**Hand-over after the visit to the national postal operator**

Their sorting depots want a low automatic vehicle that follows magnetic tape and carries hand-loaded trays on its back. Staff now push trolleys. They buy by open tender under a framework of 120 vehicles a year. Price and repair effort are both scored, so offer a middle-priced product.

**Load.** 150 kg in stacked trays, 600 x 400 mm, or cartons up to 700 x 400. Guard the load to at least 250 mm above its floor, which may be no higher than 450. Staff must be able to read the tray labels from the side.

**Room.** At most 1,050 long, 650 wide and 750 high. It must turn round in a 1.2 m aisle. Some routes end blind, so it works equally in both directions. Empty mass is at most 110 kg, for their repair lift table.

**Duty.** At least 0.7 m/s laden, for eight hours on one charge. Floors are dry and indoors: slopes to 2%, humps and hollows to 8 mm, joints with lips to 2 mm and gaps to 10 mm.

**Already there.** 30 mm floor tape, RFID floor cards, 2.4 GHz Wi-Fi, and 24 V, 10 A chargers with a three-pole male XLR plug. The depots' power plan allows 580 W per vehicle at full drive effort.

**People.** It shares aisles with staff, so EN ISO 3691-4 applies. It must stop before it touches anyone, be stoppable by hand from either end, and be movable by one person after a fault. Depot fitters must reach battery and fuses with hand tools, without emptying the vehicle of its equipment or turning it over.

**Our means.** Sheet metal, tube work, machining, welding and coating in house; suppliers for castings, forgings, extrusions, plastics, rubber, springs, timber, electronics and standard drive parts.

---

**What the floor asks of the drive**

I allow 97 kg for the vehicle, so it weighs 247 kg laden. With 5% for rolling and 2% for the slope, it needs 247 x 9.81 x 0.07 = 170 N of pull. Hollows of 8 mm matter as much as pull, because a driven wheel that hangs in the air neither drives nor brakes.

**Turning inside 1.2 m**

One steered wheel at the nose and a fixed axle behind is the simplest layout. Even if I trim the body to the 700 x 400 load and put the axle only 250 behind the middle, the far corner lies 632 from the turning point, so it needs 1.26 m.

Two driven wheels at mid-length, steered by their speed difference, turn the vehicle about its own centre. The bumper's corners then sweep 2 x (416 + 85) = 1,002 mm. Four swivel castors stand at the corners of a 340 x 600 pattern, and forward and reverse are alike.

**Grip without carrying the load**

Rigidly mounted wheels would lift off in a hollow. A hinged half-chassis would put payload on the drives and gain grip, but it needs a second frame where the battery stands. I give each wheel its own sprung arm and leave the payload to the castors.

The arm pivots 185 ahead of the axle, and the spring presses 300 behind the pivot. A spring of 2.14 N/mm, shortened from 124 to 70, gives 116 N. At the wheel that is 116 x 300/185 = 188 N, plus about 54 N of drive weight: some 240 N. Over ±10 mm of travel it stays between about 185 and 295 N.

Pull at the tyre tends to unload the wheel in one direction, so the pivot sits low, 56 above the floor. At a friction of 0.6 each tyre passes 0.6 x 240/(1 + 0.6 x 56/185) = 122 N, or 244 N for both.

**Motors larger than the slope needs**

The slope takes 170/2 x 0.075 = 6.4 N m per wheel. A 200 W servo motor of 0.64 N m through a 30:1 planetary gearbox at 85% gives 16 N m. Half that motor would manage the slope, but would be overloaded at the 13 N m that the tyre can pass in its better direction. At 3,000 rpm the vehicle runs at 0.79 m/s.

The gearbox is a bought wheel gearbox, rated 40 N m, and carries the wheel on its own taper roller bearings. Motor, brake and encoder lie on the wheel's axis; the two motors end 30 apart in the middle.

**Payload straight down to the castors**

The cage screws onto six pads on two top rails of 30 x 30 x 2 tube. Uprights carry the rails directly above the castors. If a tray stack stands against one side, a rail takes 60% of the payload, 890 N. All of it at mid-span gives 890 x 600/4 = 133 N m, about 95 MPa at the drilled section of S235.

On an uneven floor a diagonal pair of castors may carry everything. With the stack pushed into a corner, one bears about 0.65 x 150 + 30 = 128 kg against its rating of 130.

**A cage one can read through**

Sheet walls would hide the labels, so the guards are 25 mm square tube, 1.5 thick. Between the tubes, the widest gap at the ends is 370 and at the sides 225, so a 400 wide tray cannot slide out. Small cartons could, so each end and side is lined with a lattice, laser-cut from 2 mm steel and welded to the tubes. Its windows of about 52 x 52 leave four fifths open, and the labels can still be read through them. The load rests on a grid of 30 high tube, whose top is 370 above the floor. Two hatches lie in the deck under its large openings.

**Stopping for people**

A lidar at each end looks out of a recess behind steel hoops. Rubber sensing edges surround the body, and each end has a stop button. The lidar field reaches 750 past the bumper.

Laden and downhill the tyres slow the vehicle at (244 - 48)/247 = 0.79 m/s². That takes 0.39 m, plus 0.12 m for 0.15 s of delay: 0.51 m, or nearer 0.43 with the castors' drag, taken here at only 2%. With both wheels in a 10 mm dip and no drag from the castors, (183 - 48)/247 = 0.55 m/s² takes 0.69 m, delay included. A field of 545 would fall 0.14 m short there. A safety relay cuts motor torque and sets the spring-applied brakes without asking the control board.

A tape sensor hangs 30 above the floor at each end, with the steel notched away behind it. A plate above it takes a bump from the skin into the chassis.

**Energy and leads**

The 25.6 V, 50 Ah pack holds 1,280 Wh, of which 10% stays in reserve. At an estimated average of 110 W, 1,152 Wh lasts 10.5 hours. With 40 Ah it would be 8.4 hours, and only 7.9 once the flank lidars add 2 x 3 W. Eight 50 Ah cells of about 27 x 130 x 148 take 216 x 130 x 148 of the pack's 230 x 150 x 215. The charge socket sits behind a rubber cover in the side.

Motor leads run toward the arm's pivot, where they hardly move, and rise through grommets. Leads from the rear pass through guides under the top rails, clear of the battery. The shell's leads gather in two multipole plugs; only the antenna lead unscrews separately.

**Making 120 a year**

A moulded shell would need a tool nearly a metre long for 120 pieces a year. I use 2 mm DC01 steel instead: one laser-cut strip, rolled at the corners and welded at its seam. Brackets are laser-cut and folded, which asks for constant thickness and plain bends.

Cage tubes are sawn, or bent over a mandrel at one centreline radius, 37.5. Pivot pins and arm bosses are turned. The two pivot brackets are reamed on one line after welding, because that line sets the wheels' toe. Deck and hatches are 5 mm aluminium. The bumper's carrier is an aluminium extrusion. The charging cover alone justifies a small rubber mould.

Motors, gearboxes, wheels, castors, sensors, switchgear and battery are bought.

**Assembly and repair**

The chassis is welded and coated, then takes castors, arms, springs, sensors and the wired electrical plate. The shell drops over it and is held by eight M5 screws from above. Bumper, deck and cage follow, and the battery goes in last through the rear hatch.

That hatch leaves 201 mm between its ledges for a battery 150 long. The fuses stand just behind it, mostly under the deck, but raised to where a hand reaches them. The front hatch opens on drivers and switchgear. For work on the drives, cage, deck and shell lift off while the vehicle stands on its wheels.

**Check against the brief**

- Size: met, 910 x 555 x 675 over the bumper's joint covers and cage.
- Turning: met, 1,002 mm.
- Load space: met; 806 x 466 inside, guarded to 305 with windows of about 52, floor at 370, sides open to view.
- Payload: met for the rails with the tray stack in a corner. For the castors, 128 kg against 130 leaves no room for braking or extra mass; they need a higher rating.
- Speed: met, 0.79 m/s. Slope: met, 244 N against 170; with both wheels 10 mm down it is still about 183 N.
- Floor: single humps and hollows are met, and gaps while rolling; castors on humps with a wheel in the hollow between need 8 + 8 = 16 of travel against 10, so the arms' travel must grow; starting with castors in a gap is to be tested. The 2 mm lip is missed from a standstill, where two laden castors need about 330 N, but met with a run-up. At full speed the vehicle has 77 J for a 2 J climb, but not at docking crawl. When a lip holds it, the control backs off 300 and retries at 0.4 m/s, with 247 x 0.4²/2 = 20 J. Even up the slope it reaches that speed in 0.4²/2 x 247/(244 - 170) = 0.27 m. The lidar field for that speed reaches 245 and backing off takes 300, so at stops within 350 of a wall a lip is still missed. The operator has yet to say whether any lie there; if so, the drive needs more pull.
- Mass: about 97 kg, to be weighed; the changes below must fit in the 13 left to 110.
- Eight hours: 25.6 x 50 x 0.9/116 = 9.9 hours on the estimated average with the flank lidars, to be tested. Steady laden driving at 0.7 m/s misses it: 121 x 0.7/0.85 + 56 = 156 W before motor losses, or 7.4 hours. The pack must grow.
- Power: met, with each driver set to draw at most 250 W. Without that limit the motors' 22 A at 25.6 V and about 50 W for the rest would make 613 W. With it, and 6 W for the flank lidars, it is 500 + 50 + 6 = 556 W. The converter's full 60 W would still leave 20 for its losses. At full speed each wheel keeps 16 x 250/282 = 14 N m, more than the 13 that its tyre can pass.
- Stopping: to be tested ahead and behind. Beside the body it is missed: when the vehicle turns, only the rubber edges act there, on contact. Each flank needs its own lidar to stop a turn in time; place, field and price have to be worked out. With both wheels in a 10 mm dip the stop takes up to 0.69 m of the field's 0.75. EN ISO 3691-4 still needs its assessment. It asks for person detection at performance level d; the drawn obstacle lidars state none, so rated scanners must replace them.
- Stop by hand from either end: met, but the buttons sit 298 high, where EN ISO 13850 advises at least 600; a higher place has to be worked out.
- Both directions: met, with tape sensor and lidar at each end; 244 N is the pull in the worse direction.
- Depot equipment: met for tape, cards, Wi-Fi and plug; whether the chargers' end voltage suits the pack is to be tested.
- Moving by hand: a held knob frees the brakes, but a flat pack needs the charger plugged in. Elsewhere it is missed: the knob needs a small battery of its own, whose place, charging and wiring have to be worked out. Push force is to be tested.
- Access: met through the hatches for the battery, 150 in 201. The fuses have 77 of height for a hand; changing one is to be tried.
- Price: not costed.

The sprung wheels leave only about 470 N on the castors when empty. With the castors swung inward, 470 x 140/675 = 97 N sideways at the cage's top lifts one side, and 470 x 270/160 = 793 N, about 81 kg, on the very end of the empty cage lifts the castors at the other end. Once the arms reach their droop buffers the whole 952 N holds the vehicle down, so a fall takes about 952 x 140/675 = 197 N sideways or 952 x 270/160 = 1,610 N on the end. A person leaning on the cage can reach the first, so the castors must move outward. They already swing to within 6 of the skin, so rails and shell must widen with them; the 650 limit allows 47 a side, for 952 x 187/675 = 264 N. If that falls short, low ballast must help, on stronger castors. How much has to be worked out; it costs turning room and castor margin.

The model that follows doesn't yet have the wider castors, rails and shell, the flank lidars or the knob's battery, nor the stronger castors, longer arm travel, larger pack, rated scanners and higher stop buttons. They hold up its release.

design.py (build123d, millimetres) builds the pieces and their assembly, and ends with product, the parts list, where each made piece names the folder of its shop programs. Its other words: bodies: what moves as one, the first standing still; joins: how the copies of a body hold; joints: a tree, each at 0 in the pose drawn; stops: copies that meet at the end of a range; couples: gears, screws, belts and cables; rolls: how it runs on the floor; springs: their two ends; cables: drawn only; order: each copy with the way it comes from, and how far; show: about six seconds of the product at work; along: threaded on before the wire is fixed; carries: the load of its use; yearly: how many are made in a year; spec: the ratings, loads, sizes and flows of such a product; drives: what moves each axis; tools: tool points with their payload; unit: two parts of one bought reducer or screw. Part 1 of 4:

FILE: design.py
"""Tape-guided carrier vehicle with a tube cage. Millimetres; z up, the nose points to -y, the vehicle's left is +x."""
import math

from build123d import *


# Shell
BODY_W, BODY_L, BODY_R = 490, 850, 55
SKIN_T, SKIN_LOW, SHELL_TOP, DECK_LOW = 2, 45, 333, 335  # the deck rests on the frame, clear of the shell
FOAM_W, FOAM_T, FOAM_INSET = 9, 3, 4  # keeps the deck from rattling; the vehicle is open below and unsealed
NOSE = -BODY_L / 2
CORNER_X, CORNER_Y = BODY_W / 2 - BODY_R, BODY_L / 2 - BODY_R
INNER_X, INNER_R = BODY_W / 2 - SKIN_T, BODY_R - SKIN_T
SLOT_LOW, SLOT_HIGH, SLOT_BACK = 125, 195, -372
BAY_W, BAY_TOP = 300, 265  # the rear bay shelters the second lidar, the isolator and the brake release; the stop button stands above it
SLIT_W, SLIT_LOW, SLIT_HIGH, SLIT_ANGLES = 1.5, 80, 92, (30, 40, 50, 60)  # bending marks in each corner, from the end face
FLANGE_W = 25
LIGHT_Z, LIGHT_H, LIGHT_FRONT, LIGHT_SIDE = 234, 20, 18, 5  # the window runs on past the corner by the last two
DIFFUSER_T, DIFFUSER_LAP = 3, 7
STRIP_T, STRIP_H = 4, 12
COVER_Y, COVER_L, COVER_H, COVER_R, COVER_T = -322, 94, 28, 6, 3
TAB_W, TAB_OUT, TAB_GAP = 16, 8, 1.5  # a fingernail goes under the tab
PORT_Y, PORT_Z, PORT_L, PORT_H, PORT_R = -314, 289, 72, 22, 3  # the opening under the cover
PORT_BEAD, BEAD_L, PORT_DEEP = 0.4, 16, 6
ANCHOR_Y, ANCHOR_D, ANCHOR_HEAD = -360, 6, 8.5  # the opened cover hangs on this stud
SOCKET_STEP, SOCKET_D, SOCKET_FLANGE, SOCKET_DEEP = 14, 23.6, (31, 26, 2), 20  # XLR panel socket, D size, in a 24 hole
SOCKET_SCREWS = [(12, 9.5), (-12, -9.5)]
SOUND_Y, SOUND_Z, SOUND_D = 248, 288, 12
LUG_T, LUG_W, LUG_FOOT, LUG_LEG, LUG_X, LUG_YS = 5, 30, 45, 30, 208, (-195, -110, 110, 195)  # screwed from above
DECK_T, DECK_INSET = 5, 1
DECK_TOP = DECK_LOW + DECK_T
HANDLE_W, HANDLE_L, HANDLE_T = 52, 94, 2
BAIL_X, BAIL_Z, BAIL_T = 11, -1, 4
DISH_W, DISH_L, DISH_DEEP, HANDLE_PITCH = 34, 64, 12, (36, 80)

# Control panel
FASCIA_T, FASCIA_TOP, FASCIA_WIDE, FASCIA_NARROW, FASCIA_R = 3, 329, 362, 292, 12
PANEL_Y, PANEL_T = NOSE - FASCIA_T, FASCIA_T + SKIN_T
SCREEN_Z, SCREEN_W, SCREEN_H, BEZEL_T = 262, 114, 102, 6
SCREEN_CUT, SCREEN_DEEP, SCREEN_PITCH, GASKET_T, GASKET_GAP = (104, 92), 30, 50, 2, 1.4
GLASS, GLASS_RECESS, PILOT_X, PILOT_PITCH = (72, 60), (83, 72), 48, 14.5
BUTTON_X, BUTTON_HIGH, BUTTON_LOW, BUTTON_HOLE, STOP_HOLE = 75, 298, 229, 19.2, 22.3
BUTTON_SPOTS = [(-BUTTON_X, BUTTON_HIGH), (-BUTTON_X, BUTTON_LOW), (BUTTON_X, BUTTON_LOW)]  # reset, start, power
STOP_SPOT, STOP_DEEP, STOP_TRAVEL, BUTTON_DEEP, BUTTON_TRAVEL = (BUTTON_X, BUTTON_HIGH), 47, 5, 37, 2.5
STOP_COLLAR, STOP_HEAD_D, STOP_HEAD_T = 6, 40, 8  # the head stays 8 behind the bumper's face
BLOCK_PITCH, BLOCK_H = 10, 38  # contact blocks
AERIAL_SPOT, AERIAL_HOLE, AERIAL_OUT, AERIAL_L = (115, 314), 6.5, 10, 108
PANEL_HOLES = [(STOP_SPOT, STOP_HOLE), (AERIAL_SPOT, AERIAL_HOLE), *[(spot, BUTTON_HOLE) for spot in BUTTON_SPOTS]]
STIRRUP_W, FASCIA_PLAY = 30, 0.6  # the skin's holes place the devices, the fascia's clear them

# Controls on the rear bay's back wall, as seen from behind
BAY_PITCH, BAY_Z = 180, 220
RELEASE_X, ISOLATOR_X = -BAY_PITCH / 2, BAY_PITCH / 2
ISOLATOR_D, ISOLATOR_DEEP, STUD_L, STUD_PITCH = 36, 30, 12, 18
ISOLATOR_KEYS, ISOLATOR_PLAY = (44, 6), 0.4  # two keys on its barrel lie in notches of the wall and take the knob's torque
NOTCH_W, NOTCH_TO, RELEASE_RIM, RELEASE_FACE_D, RELEASE_TURN = 3.2, 13, 9, 23, 45  # IEC 60947-5-1 hole 22.3, with its key notch

# Lidar and its guard
LIDAR_W, LIDAR_H, LIDAR_PITCH, LIDAR_LEAD = 50, 64, (36, 24), -14
LIDAR_Z = (SLOT_LOW + SLOT_HIGH) / 2
LIDAR_PLATE, LIDAR_PLATE_T, LIDAR_FIX_X = (102, 64), 3, 45
LIDAR_FIX = [(LIDAR_FIX_X, 0), (-LIDAR_FIX_X, 0)]  # one screw on each side of the guard, at mid-height
LINER_WINDOW = (50, 46)
GUARD_R, GUARD_T, GUARD_H, GUARD_REACH, GUARD_ZS = 38, 4, 12, 57, (149, 182)

# Bumper
BUMPER_Z, BUMPER_H, BUMPER_OUT, BUMPER_R = 70, 25, 30, 10
CARRIER_OUT, CARRIER_BACK, CARRIER_WALL, CARRIER_LIP = 12, 2, 1.5, 4
EDGE_FOOT, EDGE_CHAMBER = 6.5, (17, 12)
EDGE_BACK = CARRIER_OUT - CARRIER_WALL - EDGE_FOOT
JOINT_Y, JOINT_T, JOINT_PROUD = 212, 8, 2.5
END_SCREW_XS, END_SCREW_YS, SIDE_SCREW_YS = (-135, -45, 45, 135), (-345, -240), (-180, -60, 60, 180)
END_LEAD_X, SIDE_LEAD_Y, LEAD_HOLE, LEAD_PASS, CARRIER_HOLE = -160, -150, 6, 10, 4.2
BACKING_L, BACKING_T, BACKING_GAP = 300, 5, 3  # after this gap a bump goes from the skin into the chassis, above the tape sensor
BACKING_NOTCH_R = 7  # clears the carrier's nuts

# Cage
CAGE_W, CAGE_L, CAGE_TOP = 520, 860, 675
TUBE, GRID_H, TUBE_WALL, TUBE_R = 25, 30, 1.5, 3
TUBE_BEND = 1.5 * TUBE
RING_X, RING_Y = (CAGE_W - TUBE) / 2, (CAGE_L - TUBE) / 2
GRID_Z, GRID_TOP = DECK_TOP + GRID_H / 2, DECK_TOP + GRID_H
GUARD_RISE, POST_L = CAGE_TOP - TUBE / 2 - GRID_TOP, CAGE_TOP - TUBE - GRID_TOP
BAR_X, CROSS_Y, BOLT_YS, ACCESS_D = 170, 250, (-350, 0, 350), 14
POST_X, POST_Y = RING_X - TUBE_BEND - TUBE / 2, RING_Y - TUBE_BEND - TUBE / 2
LEG_Y, HOOP_Y, LINK_Z = 265, 125, 525
LONG_BAR_L, CROSS_BAR_L = 2 * RING_Y - TUBE, 2 * BAR_X - TUBE
END_BAR_L, STUB_L, LINK_L = RING_Y - CROSS_Y - TUBE, RING_X - BAR_X - TUBE, LEG_Y - HOOP_Y - TUBE
RING_PATH = [(-RING_X, 0, 0), (-RING_X, -RING_Y, 0), (RING_X, -RING_Y, 0), (RING_X, 0, 0)]
GUARD_SIDE = [(-LEG_Y, 0), (-LEG_Y, GUARD_RISE), (-RING_Y, GUARD_RISE)]
GUARD_PATH = [(-RING_X, y, z) for y, z in GUARD_SIDE] + [(RING_X, y, z) for y, z in GUARD_SIDE[::-1]]
HOOP_PATH = [(0, -HOOP_Y, 0), (0, -HOOP_Y, GUARD_RISE), (0, HOOP_Y, GUARD_RISE), (0, HOOP_Y, 0)]
LATTICE_T, LATTICE_BAR, LATTICE_ROWS, LATTICE_Z = 2, 5, 5, GRID_TOP + GUARD_RISE / 2
LATTICE_STEP = (GUARD_RISE - LATTICE_BAR) / LATTICE_ROWS

# Hatches: one lifts out through each large opening of the grid, with its seam at the foot of the bars
HATCH_Y, HATCH_CLEAR, HATCH_SEAM, HATCH_R = CROSS_Y / 2, 3, 1, 8
HATCH_W, HATCH_L = CROSS_BAR_L - 2 * HATCH_CLEAR, CROSS_Y - TUBE - 2 * HATCH_CLEAR
LEDGE_L, LEDGE_LAP, LEDGE_SCREW_XS = 300, 9, (-120, 0, 120)  # under the deck, below each cross bar
LEDGE_W = CROSS_Y - HATCH_L + 2 * LEDGE_LAP
CROSS_YS = (-CROSS_Y, 0, CROSS_Y)
LEDGE_SPOTS = [(x, y) for y in CROSS_YS for x in LEDGE_SCREW_XS]

# Chassis
BASE_W, BASE_L, BASE_T, BASE_R, CLEARANCE = 482, 764, 5, 4, 25
FLOOR = CLEARANCE + BASE_T
CASTOR_X, CASTOR_Y, CASTOR_WELL = BAR_X, 300, 144
WHEEL_WELL_X, WHEEL_WELL_L = 138, 156
BRIDGE_T, BRIDGE_L, BRIDGE_INSIDE, BRIDGE_BEND, BRIDGE_WINDOW, BRIDGE_WINDOW_OUT = 4, 470, 150, 5, (200, 60), 28
FRAME, FRAME_WALL, RAIL_L, PAD = 30, 2, 724, (20, 24, 8)  # the shell's liners pass the rails' ends by 8
RAIL_TOP = DECK_LOW - PAD[2]
GUIDE_W, GUIDE_DROP, GUIDE_YS = 44, 29, (140, -180)  # cable guides under the rails
GUIDE_Z = RAIL_TOP - FRAME - GUIDE_DROP

# Castor, 75 mm; a diagonal pair bears 105 kg each when laden
CASTOR_D, CASTOR_W, CASTOR_H, CASTOR_OFF, CASTOR_HUB, CASTOR_AXLE, CASTOR_CROWN = 75, 32, 100, 30, 38, 10, 3
CASTOR_PLATE, CASTOR_PITCH, CASTOR_T, CASTOR_RACE, CASTOR_RACE_H = (95, 65), (74, 45), 3, 56, 9
BRIDGE_TOP = CASTOR_H + BRIDGE_T
UPRIGHT_L = RAIL_TOP - FRAME - BRIDGE_TOP

# Drive wheel; the names that end in _X are distances from the vehicle's middle
WHEEL_D, WHEEL_W, TRACK, TYRE_T, TYRE_CROWN = 150, 50, 400, 8, 0.6
AXLE_Z, RIM_D, RIM_X = WHEEL_D / 2, WHEEL_D - 2 * TYRE_T, (TRACK - WHEEL_W) / 2
RATIO, MOTOR_NM, MOTOR_RPM, EFFICIENCY = 30, 0.64, 3000, 0.85
FIT, LEAD_IN = 0.04, 0.5
ARM_X, ARM_T = 159, 10
GEARBOX_X, GEARBOX_D, GEARBOX_OUT, GEARBOX_IN = ARM_X - ARM_T / 2, 70, 38, 37  # its flange lies on the arm's inner face
GEARBOX_FLANGE, GEARBOX_FLANGE_T, GEARBOX_PCD = 96, 10, 84
HUB_X, HUB_D, HUB_PILOT, HUB_PILOT_L, HUB_PCD, HUB_THREAD = 206, 64, 40, 4, 52, 12  # the gearbox's output flange
RIM_WALL, WEB_T = 8, 10
MOTOR_X = GEARBOX_X - GEARBOX_IN
MOTOR_W, MOTOR_PILOT, MOTOR_PCD, MOTOR_FLANGE_T, STATOR_L, BRAKE_L, ENCODER_L = 60, 50, 70, 8, 55, 28, 19  # 60 mm servo flange
SHAFT_D, SHAFT_L, KEY_W, KEY_L, KEYWAY_TO = 14, 30, 5, 20, 9.3  # DIN 6885 A
MOTOR_PLUGS, PLUG_OUT = (-30, -69, -92), 42  # motor, brake and encoder plugs, behind the flange

# Suspension
# The rod stands 11 above the free spring and its cap, so the nut alone puts on and lets off the whole preload.
# It is for floors with steps to 2, grooves to 10 and slopes to 2%.
PIVOT_Y, PIVOT_Z, ROD_Y, SWING = -185, 56, 115, 3.1
PIN_D, PIN_L, PIN_GROOVE_D, PIN_GROOVE_W = 12, 60, 11.5, 1.1  # DIN 471 12 x 1
BOSS_D, BOSS_SEAT, BOSS_L, BUSH_OD = 30, 26, 40, 14
CLEVIS_T, CLEVIS_INSIDE, CLEVIS_L, CLEVIS_BEND, CLEVIS_OVER = 5, 43, 44, 6.5, 16
PIN_CLIP = CLEVIS_INSIDE / 2 + CLEVIS_T + 0.4
ARM_R, ARM_EYE_R, ARM_ROOT_R, TAIL_Y, TAIL_TOP, TAIL_LOW = 50, 19, 34, 98, 10, -14
SHELF_W, SHELF_T, SHELF_FRONT, SHELF_REAR, SHELF_HOLE, SEAT_D, SEAT_DEEP = 50, 8, 35, 24, 19, 41, 2
SPRING_D, SPRING_WIRE, SPRING_COILS, SPRING_FREE, SPRING_L = 40, 3.2, 10, 124, 70
SEAT_Z = AXLE_Z + TAIL_TOP + SHELF_T - SEAT_DEEP
SPRING_TOP = SEAT_Z + SPRING_L
SPRING_CAP_D, SPRING_CAP_T, SPIGOT_D, SPIGOT_L, ROD_D, ROD_L, JAM_NUT_H = 44, 4, 32, 5, 10, 200, 8.4
FOOT_W, FOOT_T = 26, 10
DROOP_Z = FLOOR + FOOT_T + JAM_NUT_H
DROOP_D, BUMP_D, BUFFER_BORE = 25, 25, 9.6
TILT_SIN, TILT_COS = math.sin(math.radians(SWING)), math.cos(math.radians(SWING))
DROOP_L = round(PIVOT_Z + (AXLE_Z + TAIL_TOP - PIVOT_Z - (ROD_Y - PIVOT_Y + DROOP_D / 2) * TILT_SIN) / TILT_COS - DROOP_Z, 1)
BUMP_L = round(SPRING_TOP - SPIGOT_L - PIVOT_Z - (SEAT_Z - PIVOT_Z + (ROD_Y - PIVOT_Y + BUMP_D / 2) * TILT_SIN) / TILT_COS, 1)

# Battery, sensors and electrics
SHEET_T = 2
BATTERY, BATTERY_Y, TRAY_H, STRAP_W, STRAP_FOOT_X, STRAP_SCREW_X, STRAP_Y = (230, 150, 215), 137, 20, 40, 142, 132, 166
CUSHION, CUSHION_PITCH, BATTERY_PLAY = (210, 40, 3), 90, 3
STRAP_PAD, STRAP_PAD_X, STRAP_SQUEEZE = (30, 40, 6), 92, 1.8
BATTERY_LOW = FLOOR + SHEET_T + CUSHION[2]
BATTERY_TOP, POLE_H = BATTERY_LOW + BATTERY[2], 10
STRAP_X, STRAP_BEND, STRAP_RISE = (BATTERY[0] + BATTERY_PLAY + SHEET_T) / 2, 3, CUSHION[2] + BATTERY[2] + STRAP_PAD[2] - STRAP_SQUEEZE
STRAP_SIDE = [(STRAP_FOOT_X, SHEET_T / 2), (STRAP_X, SHEET_T / 2), (STRAP_X, STRAP_RISE + SHEET_T / 2)]
STRAP_PATH = STRAP_SIDE + [(-x, z) for x, z in STRAP_SIDE[::-1]]
POLE_SPOTS = {"plus": (100, 62), "minus": (55, 62), "data": (10, 62)}
SENSOR, SENSOR_LOW, SENSOR_PITCH, SENSOR_LEAD = (180, 17, 25), 30, 160, 165
SENSOR_Z = SENSOR_LOW + SENSOR[2] / 2
SENSOR_PLATE, SENSOR_PLATE_Z, SENSOR_FIX, SENSOR_SLOT = (236, 26, 6), 47, 208, 12
SENSOR_Y = CASTOR_Y + BRIDGE_INSIDE / 2 + BRIDGE_T
SENSOR_NOTCH, SENSOR_NOTCH_BACK, SENSOR_NOTCH_UP, SENSOR_SINK = 160, 30, 35, 6  # the notches keep steel 30 from the sensing points
READER_Y, READER_W, READER_H, READER_PITCH, READER_DROP = -130, 80, 26, (96, 56), 12
READER_WINDOW, READER_PLATE, READER_FIX = (150, 140), (180, 160, 8), (166, 120)  # plastic for 30 all round its antenna
SPEAKER_Z, SPEAKER_CUT, SPEAKER_PITCH, SPEAKER_DEEP, SPEAKER_PLATE_W, SPEAKER_PLATE_T = 264, 48, 42, 32, 64, 3
PLATE_W, PLATE_FRONT, PLATE_REAR, PLATE_RIM, PILLAR_L, PILLAR_X, PILLAR_YS = 296, -338, 52, 14, 110, 110, (-205, 43)
PLATE_TOP = FLOOR + PILLAR_L + SHEET_T
GROMMET_HOLE, GROMMET_SPOTS = 30, [(118, -135), (-118, -135), (0, -210)]
DRIVER, DRIVER_X, DRIVER_Y, DRIVER_PITCH, DRIVER_PLUG_H = (76, 104, 34), 54, -130, (56, 116), 10
DRIVER_PLUGS = {"plus": (22, 40), "minus": (-10, 40), "motor": (0, 16), "torque off": (0, -4), "encoder": (0, -22), "bus": (0, -42),
                "logic": (25, 16), "encoder repeat": (-25, -4)}
STAND_H, STAND_W, STAND_T = 80, 46, 3  # lifts the fuses level with the battery's top, where a hand reaches them through the rear hatch
DIN_W, DIN_H, DIN_END, END_CLAMP_W = 35, 7.5, 7, 6  # EN 60715 top-hat rail
DIN_RAILS = {"DIN rail": ((0, -8, PLATE_TOP), 284), "Fuse rail": ((60, 266, BRIDGE_TOP + STAND_H), 124)}  # middle, length
DIN_ROWS = {"DIN rail": {"Contactor": 36, "Precharge module": 18, "Return block": 26, "Converter": 52, "Brake terminal": 18, "Safety relay": 68, "Radio": 26},
            "Fuse rail": {"Charge fuse": 18, "Main fuse": 27, "Release fuse": 18, "Logic fuse": 18}}  # widths, from left to right
MODULE_L, MODULE_SHOULDER, MODULE_H, TERMINAL_Y, TERMINAL_PITCH = 90, 42, 64, 35, 6.5
HARNESS, HARNESS_PITCH, HARNESS_EAR, HOOD, HOOD_Y = (72, 44, 24), 84, 3, (72, 26, 28), 7  # the two sockets by which the shell unplugs
HARNESS_PLACES = [Location((120, -275, PLATE_TOP), (0, 0, -90)), Location((-66, 256, BRIDGE_TOP))]
HARNESS_ROW, HOOD_ROW, HARNESS_STEP, HOOD_INSERT = -14, 6, 10, (64, 20, 10)
BOARD, BOARD_Y, BOARD_PITCH, BOARD_LIFT, SOCKET_ROW = (184, 100, 1.6), -282, (174, 90), 10, 40
BOARD_Z, BOARD_PROP = PLATE_TOP + BOARD_LIFT, 30  # two more standoffs prop its middle
FRONT_SOCKETS = {"request": -64, "front harness": 0, "front tape": 48}
REAR_SOCKETS = {"rear harness": -73, "rear tape": -56, "radio": -40, "safety": -24, "right driver": -8, "reader": 8,
                "supply": 24, "left driver": 40, "speaker": 56, "battery": 72}
SOCKETS = {**{n: (x, -SOCKET_ROW) for n, x in FRONT_SOCKETS.items()}, **{n: (x, SOCKET_ROW) for n, x in REAR_SOCKETS.items()}}

CLEAR = {3: 3.4, 4: 4.5, 5: 5.5, 6: 6.6, 8: 9, 10: 11}
PITCH = {3: 0.5, 4: 0.7, 5: 0.8, 6: 1, 8: 1.25, 10: 1.5}
CLINCH = {3: (4.2, 6.3, 1.5), 4: (5.4, 7.9, 2)}  # self-clinching nuts: hole, body, height
SUNK_HEAD = {3: 6.72}  # ISO 10642
SIDES = (1, -1)
UP, DOWN = (Align.CENTER, Align.CENTER, Align.MIN), (Align.CENTER, Align.CENTER, Align.MAX)


# ---------------------------------------------------------------- sketches and patterns

def grid(pitch, centre=(0, 0)):
    return [(centre[0] + i * pitch[0] / 2, centre[1] + j * pitch[1] / 2) for i in SIDES for j in SIDES]


def at_height(spots, z):
    return [(x, y, z) for x, y in spots]


def circle_of(diameter, count, start=0):
    turns = [math.radians(start + 360 * k / count) for k in range(count)]
    return [(diameter / 2 * math.cos(a), diameter / 2 * math.sin(a)) for a in turns]


def box_section(w, h, wall):
    with BuildSketch() as section:
        RectangleRounded(w, h, TUBE_R)
        RectangleRounded(w - 2 * wall, h - 2 * wall, TUBE_R - wall, mode=Mode.SUBTRACT)
    return section.sketch


def folded(corners, t, radius):
    """The edge of a folded sheet: its middle line runs through the corners, with that inside radius."""
    with BuildSketch() as edge:
        with BuildLine():
            FilletPolyline(corners, radius=radius + t / 2)
        trace(line_width=t)
    return edge.sketch


def half_section(*corners):
    """Half the section of a round piece, as radius and height."""
    with BuildSketch(Plane.XZ) as section:
        with BuildLine():
            Polyline(corners, close=True)
        make_face()
    return section.sketch


def tread_section(d, width, crown, bore, edge):
    """Half the section of a crowned tread, about its middle plane."""
    r, w = d / 2, width / 2
    with BuildSketch(Plane.XZ) as section:
        with BuildLine():
            Polyline((r - crown, w), (bore / 2, w), (bore / 2, -w), (r - crown, -w))
            ThreePointArc((r - crown, -w), (r, 0), (r - crown, w))
        make_face()
        fillet(section.vertices().group_by(Axis.X)[-1], edge)
    return section.sketch


def rounded_path(corners, radius):
    with BuildLine() as path:
        FilletPolyline(corners, radius=radius)
    return path.wire()


# ---------------------------------------------------------------- cage

def make_cage_tube(plane, length, h):
    with BuildPart() as tube:
        extrude(plane * box_section(TUBE, h, TUBE_WALL), length / 2, both=True)
    return tube.part


def make_bent_tube(corners, h):
    start = Plane(corners[0], (1, 0, 0), Vector(corners[1]) - Vector(corners[0]))
    with BuildPart() as tube:
        sweep(start * box_section(TUBE, h, TUBE_WALL), rounded_path(corners, TUBE_BEND))
    return tube.part


def make_ring_half():
    return make_bent_tube(RING_PATH, GRID_H)


def make_end_guard():
    return make_bent_tube(GUARD_PATH, TUBE)


def make_side_hoop():
    return make_bent_tube(HOOP_PATH, TUBE)


def make_long_bar():
    with BuildPart() as bar:
        extrude(Plane.XZ * box_section(TUBE, GRID_H, TUBE_WALL), LONG_BAR_L / 2, both=True)
        with Locations(*[(0, y) for y in BOLT_YS]):
            Cylinder(ACCESS_D / 2, GRID_H, align=UP, mode=Mode.SUBTRACT)  # the screw's head drops through the top wall
            Cylinder(CLEAR[8] / 2, GRID_H, align=DOWN, mode=Mode.SUBTRACT)
    return bar.part


def make_cross_bar():
    return make_cage_tube(Plane.YZ, CROSS_BAR_L, GRID_H)


def make_end_bar():
    return make_cage_tube(Plane.XZ, END_BAR_L, GRID_H)


def make_side_stub():
    return make_cage_tube(Plane.YZ, STUB_L, GRID_H)


def make_post():
    return make_cage_tube(Plane.XY, POST_L, TUBE)


def make_link():
    return make_cage_tube(Plane.XZ, LINK_L, TUBE)


def make_lattice(span, windows):
    """Keeps small cartons in; z = 0 lies on the cage's inside, with the outer bars on the middles of its posts."""
    with BuildPart() as lattice:
        with BuildSketch():
            Rectangle(span + LATTICE_BAR, GUARD_RISE)
            with GridLocations(span / windows, LATTICE_STEP, windows, LATTICE_ROWS):
                Rectangle(span / windows - LATTICE_BAR, LATTICE_STEP - LATTICE_BAR, mode=Mode.SUBTRACT)
        extrude(amount=LATTICE_T)
    return lattice.part


def make_side_lattice():
    return make_lattice(2 * POST_Y, 13)


def make_end_lattice():
    return make_lattice(2 * POST_X, 7)


# ---------------------------------------------------------------- shell

def make_skin():
    """The shell's wall: one strip, rolled at its four corners; its seam is welded and ground flush."""
    with BuildPart() as skin:
        with BuildSketch(Plane.XY.offset(SKIN_LOW)):
            RectangleRounded(BODY_W, BODY_L, BODY_R)
            RectangleRounded(2 * INNER_X, BODY_L - 2 * SKIN_T, INNER_R, mode=Mode.SUBTRACT)
        extrude(amount=SHELL_TOP - SKIN_LOW)
        with Locations(*at_height(grid((2 * (CORNER_X - LIGHT_FRONT + BODY_R), 2 * (CORNER_Y - LIGHT_SIDE + BODY_R))), LIGHT_Z)):
            Box(2 * BODY_R, 2 * BODY_R, LIGHT_H, mode=Mode.SUBTRACT)  # corner lights
        with Locations((0, SLOT_BACK - BODY_R, LIDAR_Z)):
            Box(2 * BODY_W, 2 * BODY_R, SLOT_HIGH - SLOT_LOW, mode=Mode.SUBTRACT)  # lidar slot
        with BuildSketch(Plane.XZ.offset(-NOSE)):  # behind the fascia
            with Locations((0, SCREEN_Z)):
                RectangleRounded(*SCREEN_CUT, 2)
            for spot, d in PANEL_HOLES:
                with Locations(spot):
                    Circle(d / 2)
        extrude(amount=-SKIN_T, mode=Mode.SUBTRACT)
        with Locations((0, -NOSE, (SLOT_LOW + BAY_TOP) / 2)):
            Box(BAY_W, 4 * SKIN_T, BAY_TOP - SLOT_LOW, mode=Mode.SUBTRACT)  # rear bay
        with Locations(STOP_PLACES[1][0]):
            Hole(STOP_HOLE / 2, SKIN_T)  # rear stop button
        with Locations(*[Location((i * CORNER_X, j * CORNER_Y, SLIT_LOW), (0, 0, 90 - 90 * j - i * j * angle)) for i, j in grid((2, 2)) for angle in SLIT_ANGLES]):
            Box(SLIT_W, BODY_R + SKIN_T, SLIT_HIGH - SLIT_LOW, align=(Align.CENTER, Align.MIN, Align.MIN), mode=Mode.SUBTRACT)
        with BuildSketch(Plane.YZ.offset(INNER_X)):
            with Locations((PORT_Y, PORT_Z)):
                RectangleRounded(PORT_L, PORT_H, PORT_R)
            with Locations((ANCHOR_Y, PORT_Z)):
                Circle(ANCHOR_D / 2)
            with Locations((SOUND_Y, SOUND_Z)):
                Circle(SOUND_D / 2)
        extrude(amount=SKIN_T, mode=Mode.SUBTRACT)
        for places, d in ((END_SCREWS + FLANK_SCREWS, CLINCH[3][0]), (EDGE_LEADS, LEAD_HOLE)):  # for the bumper
            with Locations(*places):
                Hole(d / 2, CARRIER_BACK + SKIN_T)
    return skin.part


def lidar_cutouts():
    with BuildSketch() as cutouts:
        RectangleRounded(*LINER_WINDOW, 5)
        with Locations(*LIDAR_FIX):
            Circle(CLINCH[4][0] / 2)
    return cutouts.sketch


def make_slot_liner():
    """Floor, back wall and ceiling of the lidar slot; the origin is the middle of the back wall's face."""
    half, reach = (SLOT_HIGH - SLOT_LOW + SKIN_T) / 2, NOSE - SLOT_BACK
    with BuildPart() as liner:
        edge = folded([(reach, -half), (SKIN_T / 2, -half), (SKIN_T / 2, half), (reach, half)], SKIN_T, SKIN_T)
        extrude(Plane.YZ * edge, INNER_X - 0.2, both=True)
        with BuildSketch():
            with Locations((0, -SLOT_BACK)):
                RectangleRounded(2 * INNER_X, BODY_L - 2 * SKIN_T, INNER_R)
        extrude(amount=2 * half, both=True, mode=Mode.INTERSECT)
        extrude(Plane.XZ * lidar_cutouts(), -SKIN_T, mode=Mode.SUBTRACT)
    return liner.part


def make_bay_liner():
    """Floor, back wall and ceiling of the rear bay; the origin is on the back wall's face, behind the lidar."""
    t, reach = SKIN_T, NOSE + SKIN_T - SLOT_BACK
    low, high, row = SLOT_LOW - LIDAR_Z - t / 2, BAY_TOP - LIDAR_Z + t / 2, BAY_Z - LIDAR_Z
    with BuildPart() as liner:
        extrude(Plane.YZ * folded([(reach, low), (t / 2, low), (t / 2, high), (reach, high)], t, t), BAY_W / 2, both=True)
        with BuildSketch(Plane.XZ):
            add(lidar_cutouts())
            with Locations((RELEASE_X, row)):
                Circle(STOP_HOLE / 2)
                Rectangle(NOTCH_W, NOTCH_TO, align=(Align.CENTER, Align.MIN))
            with Locations((ISOLATOR_X, row)):
                Circle((ISOLATOR_D + ISOLATOR_PLAY) / 2)
                Rectangle(*[size + ISOLATOR_PLAY for size in ISOLATOR_KEYS])
        extrude(amount=-t, mode=Mode.SUBTRACT)
    return liner.part


def make_bay_cheek():
    """Closes one end of the bay liner; the origin is the middle of the edge that meets the skin."""
    with BuildPart() as cheek:
        with BuildSketch() as face:
            Rectangle(SLOT_BACK - NOSE, BAY_TOP - SLOT_LOW + 2 * SKIN_T, align=(Align.MIN, Align.CENTER))
            fillet(face.vertices().group_by(Axis.X)[-1], 2 * SKIN_T)
        extrude(amount=SKIN_T)
    return cheek.part


def make_rim_band(inset, width, t):
    """A flat band that follows the shell's outline."""
    with BuildPart() as band:
        with BuildSketch():
            for back, mode in ((inset, Mode.ADD), (inset + width, Mode.SUBTRACT)):
                RectangleRounded(BODY_W - 2 * back, BODY_L - 2 * back, BODY_R - back, mode=mode)
        extrude(amount=t)
    return band.part


def make_top_flange():
    return make_rim_band(SKIN_T, FLANGE_W, SKIN_T)


def make_deck_buffer():
    return make_rim_band(FOAM_INSET, FOAM_W, FOAM_T)


def make_shell_lug():
    """Angle inside the skin; the origin is its heel."""
    with BuildPart() as lug:
        with BuildSketch(Plane.XZ):
            Rectangle(LUG_FOOT, LUG_T, align=Align.MIN)
            Rectangle(LUG_T, LUG_LEG, align=Align.MIN)
        extrude(amount=LUG_W / 2, both=True)
        with Locations((INNER_X - LUG_X, 0)):
            Hole(CLEAR[5] / 2)
    return lug.part


def make_socket_bracket():
    """Stands the charge socket back from its opening; the origin is on the skin's inside, in line with the socket."""
    t, shelf = SKIN_T, -PORT_H / 2 - 8
    with BuildPart() as bracket:
        edge = folded([(-t / 2, shelf - 16), (-t / 2, shelf), (-SOCKET_STEP - t / 2, shelf), (-SOCKET_STEP - t / 2, 16)], t, t)
        extrude(Plane.XZ * edge, 20, both=True)
        with Locations(Plane.YZ):
            Hole(SOCKET_D / 2 + 0.2)
            with Locations(*SOCKET_SCREWS):
                Hole(3 / 2)
    return bracket.part


def make_port_cover():
    """Rubber bung of the charge opening, with a tab at its rear end and a stud at its front end; its flange lies on z = 0."""
    neck, middle, side = SKIN_T + 0.2, PORT_Y - COVER_Y, PORT_H / 2
    with BuildPart() as cover:
        with BuildSketch():
            RectangleRounded(COVER_L, COVER_H, COVER_R)
            with Locations((COVER_L / 2 + TAB_OUT - TAB_W, 0)):
                SlotOverall(2 * TAB_W, TAB_W)
        extrude(amount=COVER_T, taper=3)
        fillet(cover.edges().group_by(Axis.Z)[-1], 1)
        with Locations((COVER_L / 2, 0)):
            Box(TAB_W, COVER_H, TAB_GAP, align=(Align.MIN, Align.CENTER, Align.MIN), mode=Mode.SUBTRACT)
        with BuildSketch():
            with Locations((middle, 0)):
                RectangleRounded(PORT_L, PORT_H, PORT_R)
        extrude(amount=-PORT_DEEP, taper=2)
        with BuildSketch(Plane.YZ.offset(middle + PORT_L / 2 - 2 * PORT_R)):  # two short beads, ramped both ways
            for s in SIDES:
                Polygon(*[(s * y, z) for y, z in ((side - 1, -neck), (side - 0.1, -neck), (side + PORT_BEAD, -neck - 0.5), (side - 1, -PORT_DEEP))][::-s], align=None)
        extrude(amount=-BEAD_L)
        with BuildSketch(Plane.XY.offset(-PORT_DEEP)):
            with Locations((middle, 0)):
                RectangleRounded(PORT_L - 5, PORT_H - 5, 2)
        extrude(amount=PORT_DEEP, taper=3, mode=Mode.SUBTRACT)
        with Locations((ANCHOR_Y - COVER_Y, 0)):
            Cylinder(ANCHOR_D / 2, neck, align=DOWN)
            with Locations((0, 0, -neck)):
                Cone(ANCHOR_D / 3, ANCHOR_HEAD / 2, PORT_DEEP - neck, align=DOWN)
    return cover.part


def make_fascia():
    """Lies on z = 0 with the screen's middle as origin."""
    top, low = FASCIA_TOP - SCREEN_Z, SLOT_HIGH - SCREEN_Z
    with BuildPart() as fascia:
        with BuildSketch() as face:
            Polygon((-FASCIA_NARROW / 2, low), (FASCIA_NARROW / 2, low), (FASCIA_WIDE / 2, top), (-FASCIA_WIDE / 2, top), align=None)
            fillet(face.vertices(), FASCIA_R)
            RectangleRounded(*SCREEN_CUT, 2, mode=Mode.SUBTRACT)
            for (x, z), d in PANEL_HOLES:
                with Locations((x, z - SCREEN_Z)):
                    Circle((d + FASCIA_PLAY) / 2, mode=Mode.SUBTRACT)
        extrude(amount=FASCIA_T)
    return fascia.part


def make_corner_band(outside, t, h, lap):
    """A band behind a corner window; the origin is the corner's centre."""
    r = outside - t / 2
    with BuildPart() as band:
        extrude(folded([(-LIGHT_FRONT - lap, -r), (r, -r), (r, LIGHT_SIDE + lap)], t, outside - t), h / 2, both=True)
    return band.part


def make_diffuser():
    return make_corner_band(INNER_R, DIFFUSER_T, LIGHT_H + 2 * DIFFUSER_LAP, DIFFUSER_LAP)


def make_light_strip():
    return make_corner_band(INNER_R - DIFFUSER_T, STRIP_T, STRIP_H, 0)


def make_deck_cover():
    with BuildPart() as deck:
        with BuildSketch():
            RectangleRounded(BODY_W - 2 * DECK_INSET, BODY_L - 2 * DECK_INSET, BODY_R - DECK_INSET)
            with Locations(*[(s * BAR_X, y) for s in SIDES for y in BOLT_YS]):
                Circle(CLEAR[8] / 2, mode=Mode.SUBTRACT)
            with Locations(*[(0, s * HATCH_Y) for s in SIDES]):
                RectangleRounded(HATCH_W + 2 * HATCH_SEAM, HATCH_L + 2 * HATCH_SEAM, HATCH_R + HATCH_SEAM, mode=Mode.SUBTRACT)
            with Locations(*LEDGE_SPOTS):
                Circle(4 / 2, mode=Mode.SUBTRACT)  # under the cross bars
        extrude(amount=DECK_T)
    return deck.part


def make_hatch():
    """Lies flush in the deck, on two ledges. The front one opens on the drivers and switchgear, the rear one on battery and fuses."""
    with BuildPart() as hatch:
        with BuildSketch():
            RectangleRounded(HATCH_W, HATCH_L, HATCH_R)
            RectangleRounded(DISH_W + 1, DISH_L + 1, 4, mode=Mode.SUBTRACT)
            with Locations(*grid(HANDLE_PITCH)):
                Circle(3 / 2, mode=Mode.SUBTRACT)
        extrude(amount=DECK_T)
    return hatch.part


def make_hatch_ledge():
    with BuildPart() as ledge:
        with BuildSketch():
            RectangleRounded(LEDGE_L, LEDGE_W, 5)
            with Locations(*[(x, 0) for x in LEDGE_SCREW_XS]):
                Circle(CLEAR[4] / 2, mode=Mode.SUBTRACT)
        extrude(amount=SHEET_T)
    return ledge.part


def make_screen_stirrup():
    """Draws the screen against the fascia: its web lies on the screen's back (z = 0), its legs bear on the skin."""
    half, leg = SCREEN_CUT[1] / 2 + 5, SCREEN_DEEP - PANEL_T
    with BuildPart() as stirrup:
        edge = folded([(-half, leg), (-half, -SHEET_T / 2), (half, -SHEET_T / 2), (half, leg)], SHEET_T, SHEET_T)
        extrude(Plane.YZ * edge, STIRRUP_W / 2, both=True)
        with Locations(*[(0, s * SCREEN_PITCH / 2) for s in SIDES]):
            Hole(CLEAR[4] / 2)
    return stirrup.part


def make_lidar_plate():
    with BuildPart() as plate:
        with BuildSketch():
            RectangleRounded(*LIDAR_PLATE, 3)
            with Locations(*LIDAR_FIX):
                Circle(CLEAR[4] / 2, mode=Mode.SUBTRACT)
            with Locations(*grid(LIDAR_PITCH)):
                Circle(CLEAR[3] / 2, mode=Mode.SUBTRACT)
            with Locations((0, LIDAR_LEAD)):
                Circle(7, mode=Mode.SUBTRACT)
        extrude(amount=LIDAR_PLATE_T)
    return plate.part


def make_guard_hoop():
    r, leg = GUARD_R - GUARD_T / 2, GUARD_REACH - GUARD_R
    with BuildPart() as hoop:
        with BuildSketch():
            with BuildLine():
                Line((-r, 0), (-r, -leg))
                ThreePointArc((-r, -leg), (0, -leg - r), (r, -leg))
                Line((r, -leg), (r, 0))
            trace(line_width=GUARD_T)
        extrude(amount=GUARD_H / 2, both=True)
    return hoop.part


# ---------------------------------------------------------------- bumper

def carrier_outline():
    """The C profile, as distance from the skin and height."""
    h, inner = BUMPER_H / 2, BUMPER_H / 2 - CARRIER_WALL
    upper = [(0, h), (CARRIER_OUT, h), (CARRIER_OUT, h - CARRIER_LIP), (CARRIER_OUT - CARRIER_WALL, h - CARRIER_LIP),
             (CARRIER_OUT - CARRIER_WALL, inner), (CARRIER_BACK, inner)]
    return [(a, -z) for a, z in upper] + upper[::-1]


def carrier_section():
    with BuildSketch() as section:
        Polygon(*carrier_outline(), align=None)
    return section.sketch


def edge_section():
    """The hollow rubber nose on its T foot."""
    left = (Align.MIN, Align.CENTER)
    with BuildSketch() as section:
        with Locations((CARRIER_OUT, 0)):
            Rectangle(BUMPER_OUT - CARRIER_OUT, BUMPER_H, align=left)
        fillet(section.vertices().group_by(Axis.X)[-1], BUMPER_R)
        with Locations((CARRIER_OUT - CARRIER_WALL, 0)):
            Rectangle(CARRIER_WALL, BUMPER_H - 2 * CARRIER_LIP - 0.4, align=left)
        with Locations((EDGE_BACK, 0)):
            Rectangle(EDGE_FOOT, BUMPER_H - 2 * CARRIER_WALL - 0.4, align=left)
        with Locations(((CARRIER_OUT + BUMPER_OUT) / 2, 0)):
            SlotOverall(*EDGE_CHAMBER, rotation=90, mode=Mode.SUBTRACT)  # switching chamber
    return section.sketch


END_START = -JOINT_Y - JOINT_T / 2
SIDE_L = 2 * JOINT_Y - JOINT_T
END_CORNERS = [(BODY_W / 2, END_START, 0), (BODY_W / 2, NOSE, 0), (-BODY_W / 2, NOSE, 0), (-BODY_W / 2, END_START, 0)]
END_PLANE = Plane(END_CORNERS[0], (1, 0, 0), (0, -1, 0))


def make_end_carrier():
    with BuildPart() as carrier:
        sweep(END_PLANE * carrier_section(), rounded_path(END_CORNERS, BODY_R))
        with Locations(*[Plane.XZ.shift_origin((x, 0, 0)) for x in END_SCREW_XS], *[Plane.YZ.shift_origin((0, y, 0)) for y in END_SCREW_YS]):
            Cylinder(CARRIER_HOLE / 2, 2 * BODY_L, mode=Mode.SUBTRACT)
        with Locations(Plane.XZ.shift_origin((END_LEAD_X, 0, 0))):
            Cylinder(LEAD_PASS / 2, 2 * BODY_L, mode=Mode.SUBTRACT)
    return carrier.part


def make_side_carrier():
    with BuildPart() as carrier:
        extrude(Plane.XZ * carrier_section(), SIDE_L / 2, both=True)
        with BuildSketch(Plane.YZ):
            with Locations(*[(y, 0) for y in SIDE_SCREW_YS]):
                Circle(CARRIER_HOLE / 2)
            with Locations((SIDE_LEAD_Y, 0)):
                Circle(LEAD_PASS / 2)
        extrude(amount=CARRIER_BACK, mode=Mode.SUBTRACT)
    return carrier.part


def make_end_edge():
    with BuildPart() as edge:
        sweep(END_PLANE * edge_section(), rounded_path(END_CORNERS, BODY_R))
    return edge.part


def make_side_edge():
    with BuildPart() as edge:
        extrude(Plane.XZ * edge_section(), SIDE_L / 2, both=True)
    return edge.part


def make_bumper_cap():
    with BuildPart() as cap:
        with BuildSketch() as face:
            Rectangle(BUMPER_OUT + JOINT_PROUD, BUMPER_H + 2 * JOINT_PROUD, align=(Align.MIN, Align.CENTER))
            fillet(face.vertices().group_by(Axis.X)[-1], BUMPER_R + JOINT_PROUD)
        extrude(amount=JOINT_T)
    return cap.part


# ---------------------------------------------------------------- chassis

LUG_SPOTS = [(s * LUG_X, y) for s in SIDES for y in LUG_YS]
PILLAR_SPOTS = [(s * PILLAR_X, y) for s in SIDES for y in PILLAR_YS]
STRAP_SPOTS = grid((2 * STRAP_SCREW_X, STRAP_W / 2), (0, STRAP_Y))
READER_SPOTS, READER_PLATE_SPOTS = grid(READER_PITCH, (0, READER_Y)), grid(READER_FIX, (0, READER_Y))
DIN_SPOTS = {rail: [(x + s * (length / 2 - DIN_END), y) for s in SIDES] for rail, ((x, y, _), length) in DIN_RAILS.items()}
HARNESS_SPOTS = [[tuple((place * Pos(s * HARNESS_PITCH / 2, 0)).position)[:2] for s in SIDES] for place in HARNESS_PLACES]


def make_base_plate():
    with BuildPart() as base:
        with BuildSketch() as plan:
            Rectangle(BASE_W, BASE_L)
            with Locations(*grid((2 * CASTOR_X + CASTOR_WELL, 2 * CASTOR_Y + CASTOR_WELL))):
                RectangleRounded(2 * CASTOR_WELL, 2 * CASTOR_WELL, 50, mode=Mode.SUBTRACT)
            with Locations(*[(s * BASE_W / 2, 0) for s in SIDES]):
                RectangleRounded(BASE_W - 2 * WHEEL_WELL_X, WHEEL_WELL_L, 10, mode=Mode.SUBTRACT)
            with Locations((0, READER_Y)):
                RectangleRounded(*READER_WINDOW, 15, mode=Mode.SUBTRACT)
            with Locations(*[(0, s * BASE_L / 2) for s in SIDES]):
                RectangleRounded(SENSOR_NOTCH, 2 * SENSOR_NOTCH_BACK, 10, mode=Mode.SUBTRACT)
            fillet([corner for axis in (Axis.X, Axis.Y) for end in (0, -1) for corner in plan.vertices().group_by(axis)[end]], BASE_R)
        extrude(amount=BASE_T)
        for spots, d in ((LUG_SPOTS + PILLAR_SPOTS + STRAP_SPOTS, 5), (READER_PLATE_SPOTS, 4), ([(s * ARM_X, ROD_Y) for s in SIDES], CLEAR[ROD_D])):
            with Locations(*spots):
                Hole(d / 2)
    return base.part


def make_castor_bridge():
    """An inverted channel over two castors; its outer leg (-y) carries a tape sensor."""
    y, top = (BRIDGE_INSIDE + BRIDGE_T) / 2, BRIDGE_TOP - FLOOR - BRIDGE_T / 2
    with BuildPart() as bridge:
        extrude(Plane.YZ * folded([(-y, 0), (-y, top), (y, top), (y, 0)], BRIDGE_T, BRIDGE_BEND), BRIDGE_L / 2, both=True)
        with BuildSketch():
            with Locations((0, -BRIDGE_WINDOW_OUT)):
                RectangleRounded(*BRIDGE_WINDOW, 20)
            with Locations(*[(-spot[0], CASTOR_Y - spot[1]) for spot in HARNESS_SPOTS[1]]):
                Circle(4 / 2)  # used on the rear bridge only
            with Locations(*[spot for s in SIDES for spot in grid(CASTOR_PITCH, (s * CASTOR_X, 0))]):
                Circle(CLEAR[8] / 2)
        extrude(amount=BRIDGE_TOP, mode=Mode.SUBTRACT)
        with BuildSketch(Plane.XZ):
            RectangleRounded(SENSOR_NOTCH, 2 * SENSOR_NOTCH_UP, 10)
            with Locations(*[(s * SENSOR_FIX / 2, SENSOR_PLATE_Z - FLOOR) for s in SIDES]):
                Circle(4 / 2)
        extrude(amount=BRIDGE_INSIDE, mode=Mode.SUBTRACT)
    return bridge.part


def make_bumper_backing():
    """Stands out from a bridge's outer leg, right behind the end bumper; the origin is under the middle of its welded edge."""
    skin = NOSE + SKIN_T + SENSOR_Y
    with BuildPart() as backing:
        with BuildSketch() as plan:
            Rectangle(BACKING_L, -skin - BACKING_GAP, align=(Align.CENTER, Align.MAX))
            fillet(plan.vertices().group_by(Axis.Y)[0], BASE_R)
            with Locations(*[(x, skin) for x in END_SCREW_XS]):
                Circle(BACKING_NOTCH_R, mode=Mode.SUBTRACT)
        extrude(amount=BACKING_T)
    return backing.part


def make_fuse_stand():
    """An angle on the rear bridge; the origin is the middle of its top, under the fuse rail."""
    t, length = STAND_T, DIN_RAILS["Fuse rail"][1]
    leg = (t - STAND_W) / 2
    with BuildPart() as stand:
        extrude(Plane.YZ * folded([(leg, -STAND_H), (leg, -t / 2), (STAND_W / 2, -t / 2)], t, t), length / 2, both=True)
        with Locations(*[(s * (length / 2 - DIN_END), 0) for s in SIDES]):
            Hole(4 / 2)
    return stand.part


def make_upright():
    with BuildPart() as tube:
        extrude(box_section(FRAME, FRAME, FRAME_WALL), UPRIGHT_L / 2, both=True)
    return tube.part


def make_cross_rail():
    with BuildPart() as tube:
        extrude(Plane.YZ * box_section(FRAME, FRAME, FRAME_WALL), BAR_X - FRAME / 2, both=True)
    return tube.part


def make_top_rail():
    with BuildPart() as rail:
        extrude(Plane.XZ * box_section(FRAME, FRAME, FRAME_WALL), RAIL_L / 2, both=True)
        with Locations(*[(0, y) for y in BOLT_YS]):
            Cylinder(CLEAR[10] / 2, FRAME, align=UP, mode=Mode.SUBTRACT)  # room for the cage screws' tips
    return rail.part


def make_cable_guide():
    """Hangs from a rail and holds a grommet, whose middle is the origin."""
    with BuildPart() as guide:
        with BuildSketch() as face:
            with Locations((0, GUIDE_DROP)):
                Rectangle(GUIDE_W, GUIDE_DROP + GUIDE_W / 2, align=(Align.CENTER, Align.MAX))
            fillet(face.vertices().group_by(Axis.Y)[0], 16)
            Circle(GROMMET_HOLE / 2, mode=Mode.SUBTRACT)
        extrude(amount=SHEET_T)
    return guide.part


def make_rod_foot():
    with BuildPart() as foot:
        with BuildSketch():
            RectangleRounded(FOOT_W, FOOT_W, 5)
        extrude(amount=FOOT_T)
        Hole(ROD_D / 2)
    return foot.part


def make_cage_pad():
    with BuildPart() as pad:
        with BuildSketch():
            RectangleRounded(PAD[0], PAD[1], 4)
        extrude(amount=PAD[2])
        Hole(8 / 2)
    return pad.part

# ---------------------------------------------------------------- suspension

def make_pivot_bracket():
    """Both are welded to the base plate and then reamed on one line, which sets the wheels' toe; the pin enters from +x."""
    x, pin = (CLEVIS_INSIDE + CLEVIS_T) / 2, PIVOT_Z - FLOOR
    with BuildPart() as bracket:
        edge = folded([(-x, pin + CLEVIS_OVER), (-x, CLEVIS_T / 2), (x, CLEVIS_T / 2), (x, pin + CLEVIS_OVER)], CLEVIS_T, CLEVIS_BEND)
        extrude(Plane.XZ * edge, CLEVIS_L / 2, both=True)
        chamfer(bracket.edges().filter_by(Axis.X).group_by(Axis.Z)[-1], 10)
        with Locations(Plane.YZ.shift_origin((0, 0, pin)).offset(x + CLEVIS_T / 2)):
            CounterSinkHole(PIN_D / 2, PIN_D / 2 + LEAD_IN, counter_sink_angle=90)
    return bracket.part


def make_pivot_pin():
    with BuildPart() as pin:
        Cylinder((PIN_D - FIT) / 2, PIN_L)
        chamfer(pin.edges().filter_by(GeomType.CIRCLE), LEAD_IN)
        with BuildSketch(Plane.XZ):
            with Locations(*[(PIN_GROOVE_D / 2, s * (PIN_CLIP + PIN_GROOVE_W / 2)) for s in SIDES]):
                Rectangle(1, PIN_GROOVE_W, align=(Align.MIN, Align.CENTER))
        revolve(axis=Axis.Z, mode=Mode.SUBTRACT)
    return pin.part


def make_swing_arm():
    """Flat on z = 0, the axle at the origin, the pivot toward -x."""
    eye, root = Vector(PIVOT_Y, PIVOT_Z - AXLE_Z), Vector(0, TAIL_TOP)
    lean = math.degrees(math.asin((ARM_ROOT_R - ARM_EYE_R) / (root - eye).length))
    above, below = ((root - eye).normalized().rotate(Axis.Z, s * (90 + lean)) for s in SIDES)
    with BuildPart() as arm:
        with BuildSketch():
            Circle(ARM_R)
            with Locations(eye):
                Circle(ARM_EYE_R)
            Polygon(eye + below * ARM_EYE_R, root + below * ARM_ROOT_R, root + above * ARM_ROOT_R, eye + above * ARM_EYE_R, align=None)
            Polygon((0, -ARM_R + 6), (TAIL_Y, TAIL_LOW), (TAIL_Y, TAIL_TOP), (0, TAIL_TOP), align=None)
        extrude(amount=ARM_T)
        Hole(GEARBOX_D / 2)
        with Locations(*circle_of(GEARBOX_PCD, 4)):
            Hole(CLEAR[6] / 2)
        with Locations(eye):
            Hole(BOSS_SEAT / 2)
    return arm.part


def make_arm_boss():
    """Its seat slides into the arm's bore up to the shoulder, which squares it for welding."""
    with BuildPart() as boss:
        Cylinder((BOSS_SEAT - FIT) / 2, BOSS_L)
        with Locations((0, 0, ARM_T / 2)):
            Cylinder(BOSS_D / 2, (BOSS_L - ARM_T) / 2, align=UP)
        Hole(BUSH_OD / 2)
        chamfer([edge for end in (0, -1) for edge in boss.edges().filter_by(GeomType.CIRCLE).group_by(Axis.Z)[end]], LEAD_IN)
    return boss.part


def make_spring_shelf():
    with BuildPart() as shelf:
        with BuildSketch():
            with Locations((0, (SHELF_REAR - SHELF_FRONT) / 2)):
                RectangleRounded(SHELF_W, SHELF_FRONT + SHELF_REAR, 6)
        extrude(amount=SHELF_T)
        with Locations((0, 0, SHELF_T)):
            CounterBoreHole(SHELF_HOLE / 2, SEAT_D / 2, SEAT_DEEP)
    return shelf.part


def make_sleeve(outside, bore, length):
    with BuildPart() as sleeve:
        Cylinder(outside / 2, length, align=UP)
        Hole(bore / 2)
    return sleeve.part


def make_wheel_spring():
    return make_sleeve(SPRING_D, SPRING_D - 2 * SPRING_WIRE, SPRING_L)


def make_droop_buffer():
    return make_sleeve(DROOP_D, BUFFER_BORE, DROOP_L)


def make_bump_buffer():
    return make_sleeve(BUMP_D, BUFFER_BORE, BUMP_L)


def make_spring_cap():
    with BuildPart() as cap:
        Cylinder(SPRING_CAP_D / 2, SPRING_CAP_T, align=UP)
        Cylinder(SPIGOT_D / 2, SPIGOT_L, align=DOWN)
        chamfer(cap.edges().filter_by(GeomType.CIRCLE).sort_by(Axis.Z)[0], LEAD_IN)
        Hole(CLEAR[ROD_D] / 2)
    return cap.part


# ---------------------------------------------------------------- brackets for the electrics

DRIVER_SPOTS = [spot for s in SIDES for spot in grid(DRIVER_PITCH, (s * DRIVER_X, DRIVER_Y))]
BOARD_HOLES = grid(BOARD_PITCH) + [(0, s * BOARD_PROP) for s in SIDES]
BOARD_SPOTS = [(x, BOARD_Y + y) for x, y in BOARD_HOLES]
PLATE_NUT_SPOTS = DRIVER_SPOTS + DIN_SPOTS["DIN rail"] + HARNESS_SPOTS[0]


def make_electrical_plate():
    x, t = (PLATE_W - SHEET_T) / 2, SHEET_T
    with BuildPart() as plate:
        edge = folded([(-x, PLATE_RIM), (-x, t / 2), (x, t / 2), (x, PLATE_RIM)], t, t)
        extrude(Plane.XZ.offset(-PLATE_REAR) * edge, PLATE_REAR - PLATE_FRONT, dir=(0, -1, 0))
        for spots, d in ((PILLAR_SPOTS, CLEAR[5]), (GROMMET_SPOTS, GROMMET_HOLE), (PLATE_NUT_SPOTS, CLINCH[4][0]), (BOARD_SPOTS, CLINCH[3][0])):
            with Locations(*spots):
                Hole(d / 2)
    return plate.part


def make_control_board():
    with BuildPart() as board:
        with BuildSketch():
            Rectangle(BOARD[0], BOARD[1])
            with Locations(*BOARD_HOLES):
                Circle(3.2 / 2, mode=Mode.SUBTRACT)
        extrude(amount=BOARD[2])
    return board.part


def make_battery_tray():
    y, t = (BATTERY[1] + BATTERY_PLAY + SHEET_T) / 2, SHEET_T
    with BuildPart() as tray:
        extrude(Plane.YZ * folded([(-y, TRAY_H), (-y, t / 2), (y, t / 2), (y, TRAY_H)], t, t), BATTERY[0] / 2, both=True)
        with Locations((0, STRAP_Y - BATTERY_Y)):
            Box(2 * STRAP_FOOT_X, STRAP_W, t, align=UP)  # ears under the strap's feet
        with Locations(*[(x, y - BATTERY_Y) for x, y in STRAP_SPOTS]):
            Hole(CLEAR[5] / 2)
    return tray.part


def make_battery_strap():
    with BuildPart() as strap:
        extrude(Plane.XZ * folded(STRAP_PATH, SHEET_T, STRAP_BEND), STRAP_W / 2, both=True)
        with Locations(*[(x, y - STRAP_Y) for x, y in STRAP_SPOTS]):
            Hole(CLEAR[5] / 2)
    return strap.part


def make_soft_pad(length, width, t):
    with BuildPart() as pad:
        with BuildSketch():
            RectangleRounded(length, width, 4)
        extrude(amount=t)
    return pad.part


def make_battery_cushion():
    return make_soft_pad(*CUSHION)


def make_strap_pad():
    return make_soft_pad(*STRAP_PAD)


def make_sensor_plate():
    with BuildPart() as plate:
        with BuildSketch():
            RectangleRounded(SENSOR_PLATE[0], SENSOR_PLATE[1], 5)
            with Locations(*[(s * SENSOR_FIX / 2, 0) for s in SIDES]):
                SlotOverall(SENSOR_SLOT, CLEAR[4], rotation=90, mode=Mode.SUBTRACT)  # sets the sensor's height
            with Locations(*[(s * SENSOR_PITCH / 2, SENSOR_Z - SENSOR_PLATE_Z) for s in SIDES]):
                Circle(4 / 2, mode=Mode.SUBTRACT)
        extrude(amount=SENSOR_PLATE[2])
    return plate.part


def make_reader_plate():
    """Spans the base plate's window; the card reader hangs through it."""
    with BuildPart() as plate:
        with BuildSketch():
            RectangleRounded(READER_PLATE[0], READER_PLATE[1], 8)
            RectangleRounded(READER_W + 1, READER_W + 1, 5, mode=Mode.SUBTRACT)
        extrude(amount=READER_PLATE[2])
        for pitch, d in ((READER_FIX, CLEAR[4]), (READER_PITCH, 4)):
            with Locations(*grid(pitch)):
                Hole(d / 2)
    return plate.part


def make_speaker_plate():
    rail = RAIL_TOP - FRAME / 2 - SPEAKER_Z
    with BuildPart() as plate:
        with BuildSketch():
            with Locations((0, (rail + 10 - SPEAKER_PLATE_W / 2) / 2)):
                RectangleRounded(SPEAKER_PLATE_W, rail + 10 + SPEAKER_PLATE_W / 2, 4)
            Circle(SPEAKER_CUT / 2, mode=Mode.SUBTRACT)
            with Locations(*grid((SPEAKER_PITCH, SPEAKER_PITCH))):
                Circle(3 / 2, mode=Mode.SUBTRACT)
        extrude(amount=SPEAKER_PLATE_T)
    return plate.part


# ---------------------------------------------------------------- bought: drive units

def make_gearbox_housing():
    """z runs outward along the axle, from the flange's seating face."""
    r = (GEARBOX_D - FIT) / 2
    with BuildPart() as housing:
        revolve(half_section((0, -GEARBOX_FLANGE_T), (GEARBOX_FLANGE / 2, -GEARBOX_FLANGE_T), (GEARBOX_FLANGE / 2, 0), (r, 0),
                             (r, GEARBOX_OUT - 1), (r - 1, GEARBOX_OUT), (0, GEARBOX_OUT)), Axis.Z)
        with BuildSketch(Plane.XY.offset(-GEARBOX_IN)) as adapter:
            Rectangle(MOTOR_W, MOTOR_W)
            chamfer(adapter.vertices(), 4)
        extrude(amount=GEARBOX_IN - GEARBOX_FLANGE_T)
        revolve(half_section((0, GEARBOX_OUT), (25, GEARBOX_OUT), (25, 34), (28, 34), (28, 10), (24, 10), (24, -14), (15, -14), (15, 4 - GEARBOX_IN),
                             (MOTOR_PILOT / 2, 4 - GEARBOX_IN), (MOTOR_PILOT / 2, -GEARBOX_IN), (0, -GEARBOX_IN)), Axis.Z, mode=Mode.SUBTRACT)
        with Locations(*circle_of(GEARBOX_PCD, 4)):
            Hole(6 / 2, GEARBOX_FLANGE_T)
        with Locations(*[Location((x, y, -GEARBOX_IN), (180, 0, 0)) for x, y in circle_of(MOTOR_PCD, 4, 45)]):
            Hole(4 / 2, 10)
    return housing.part
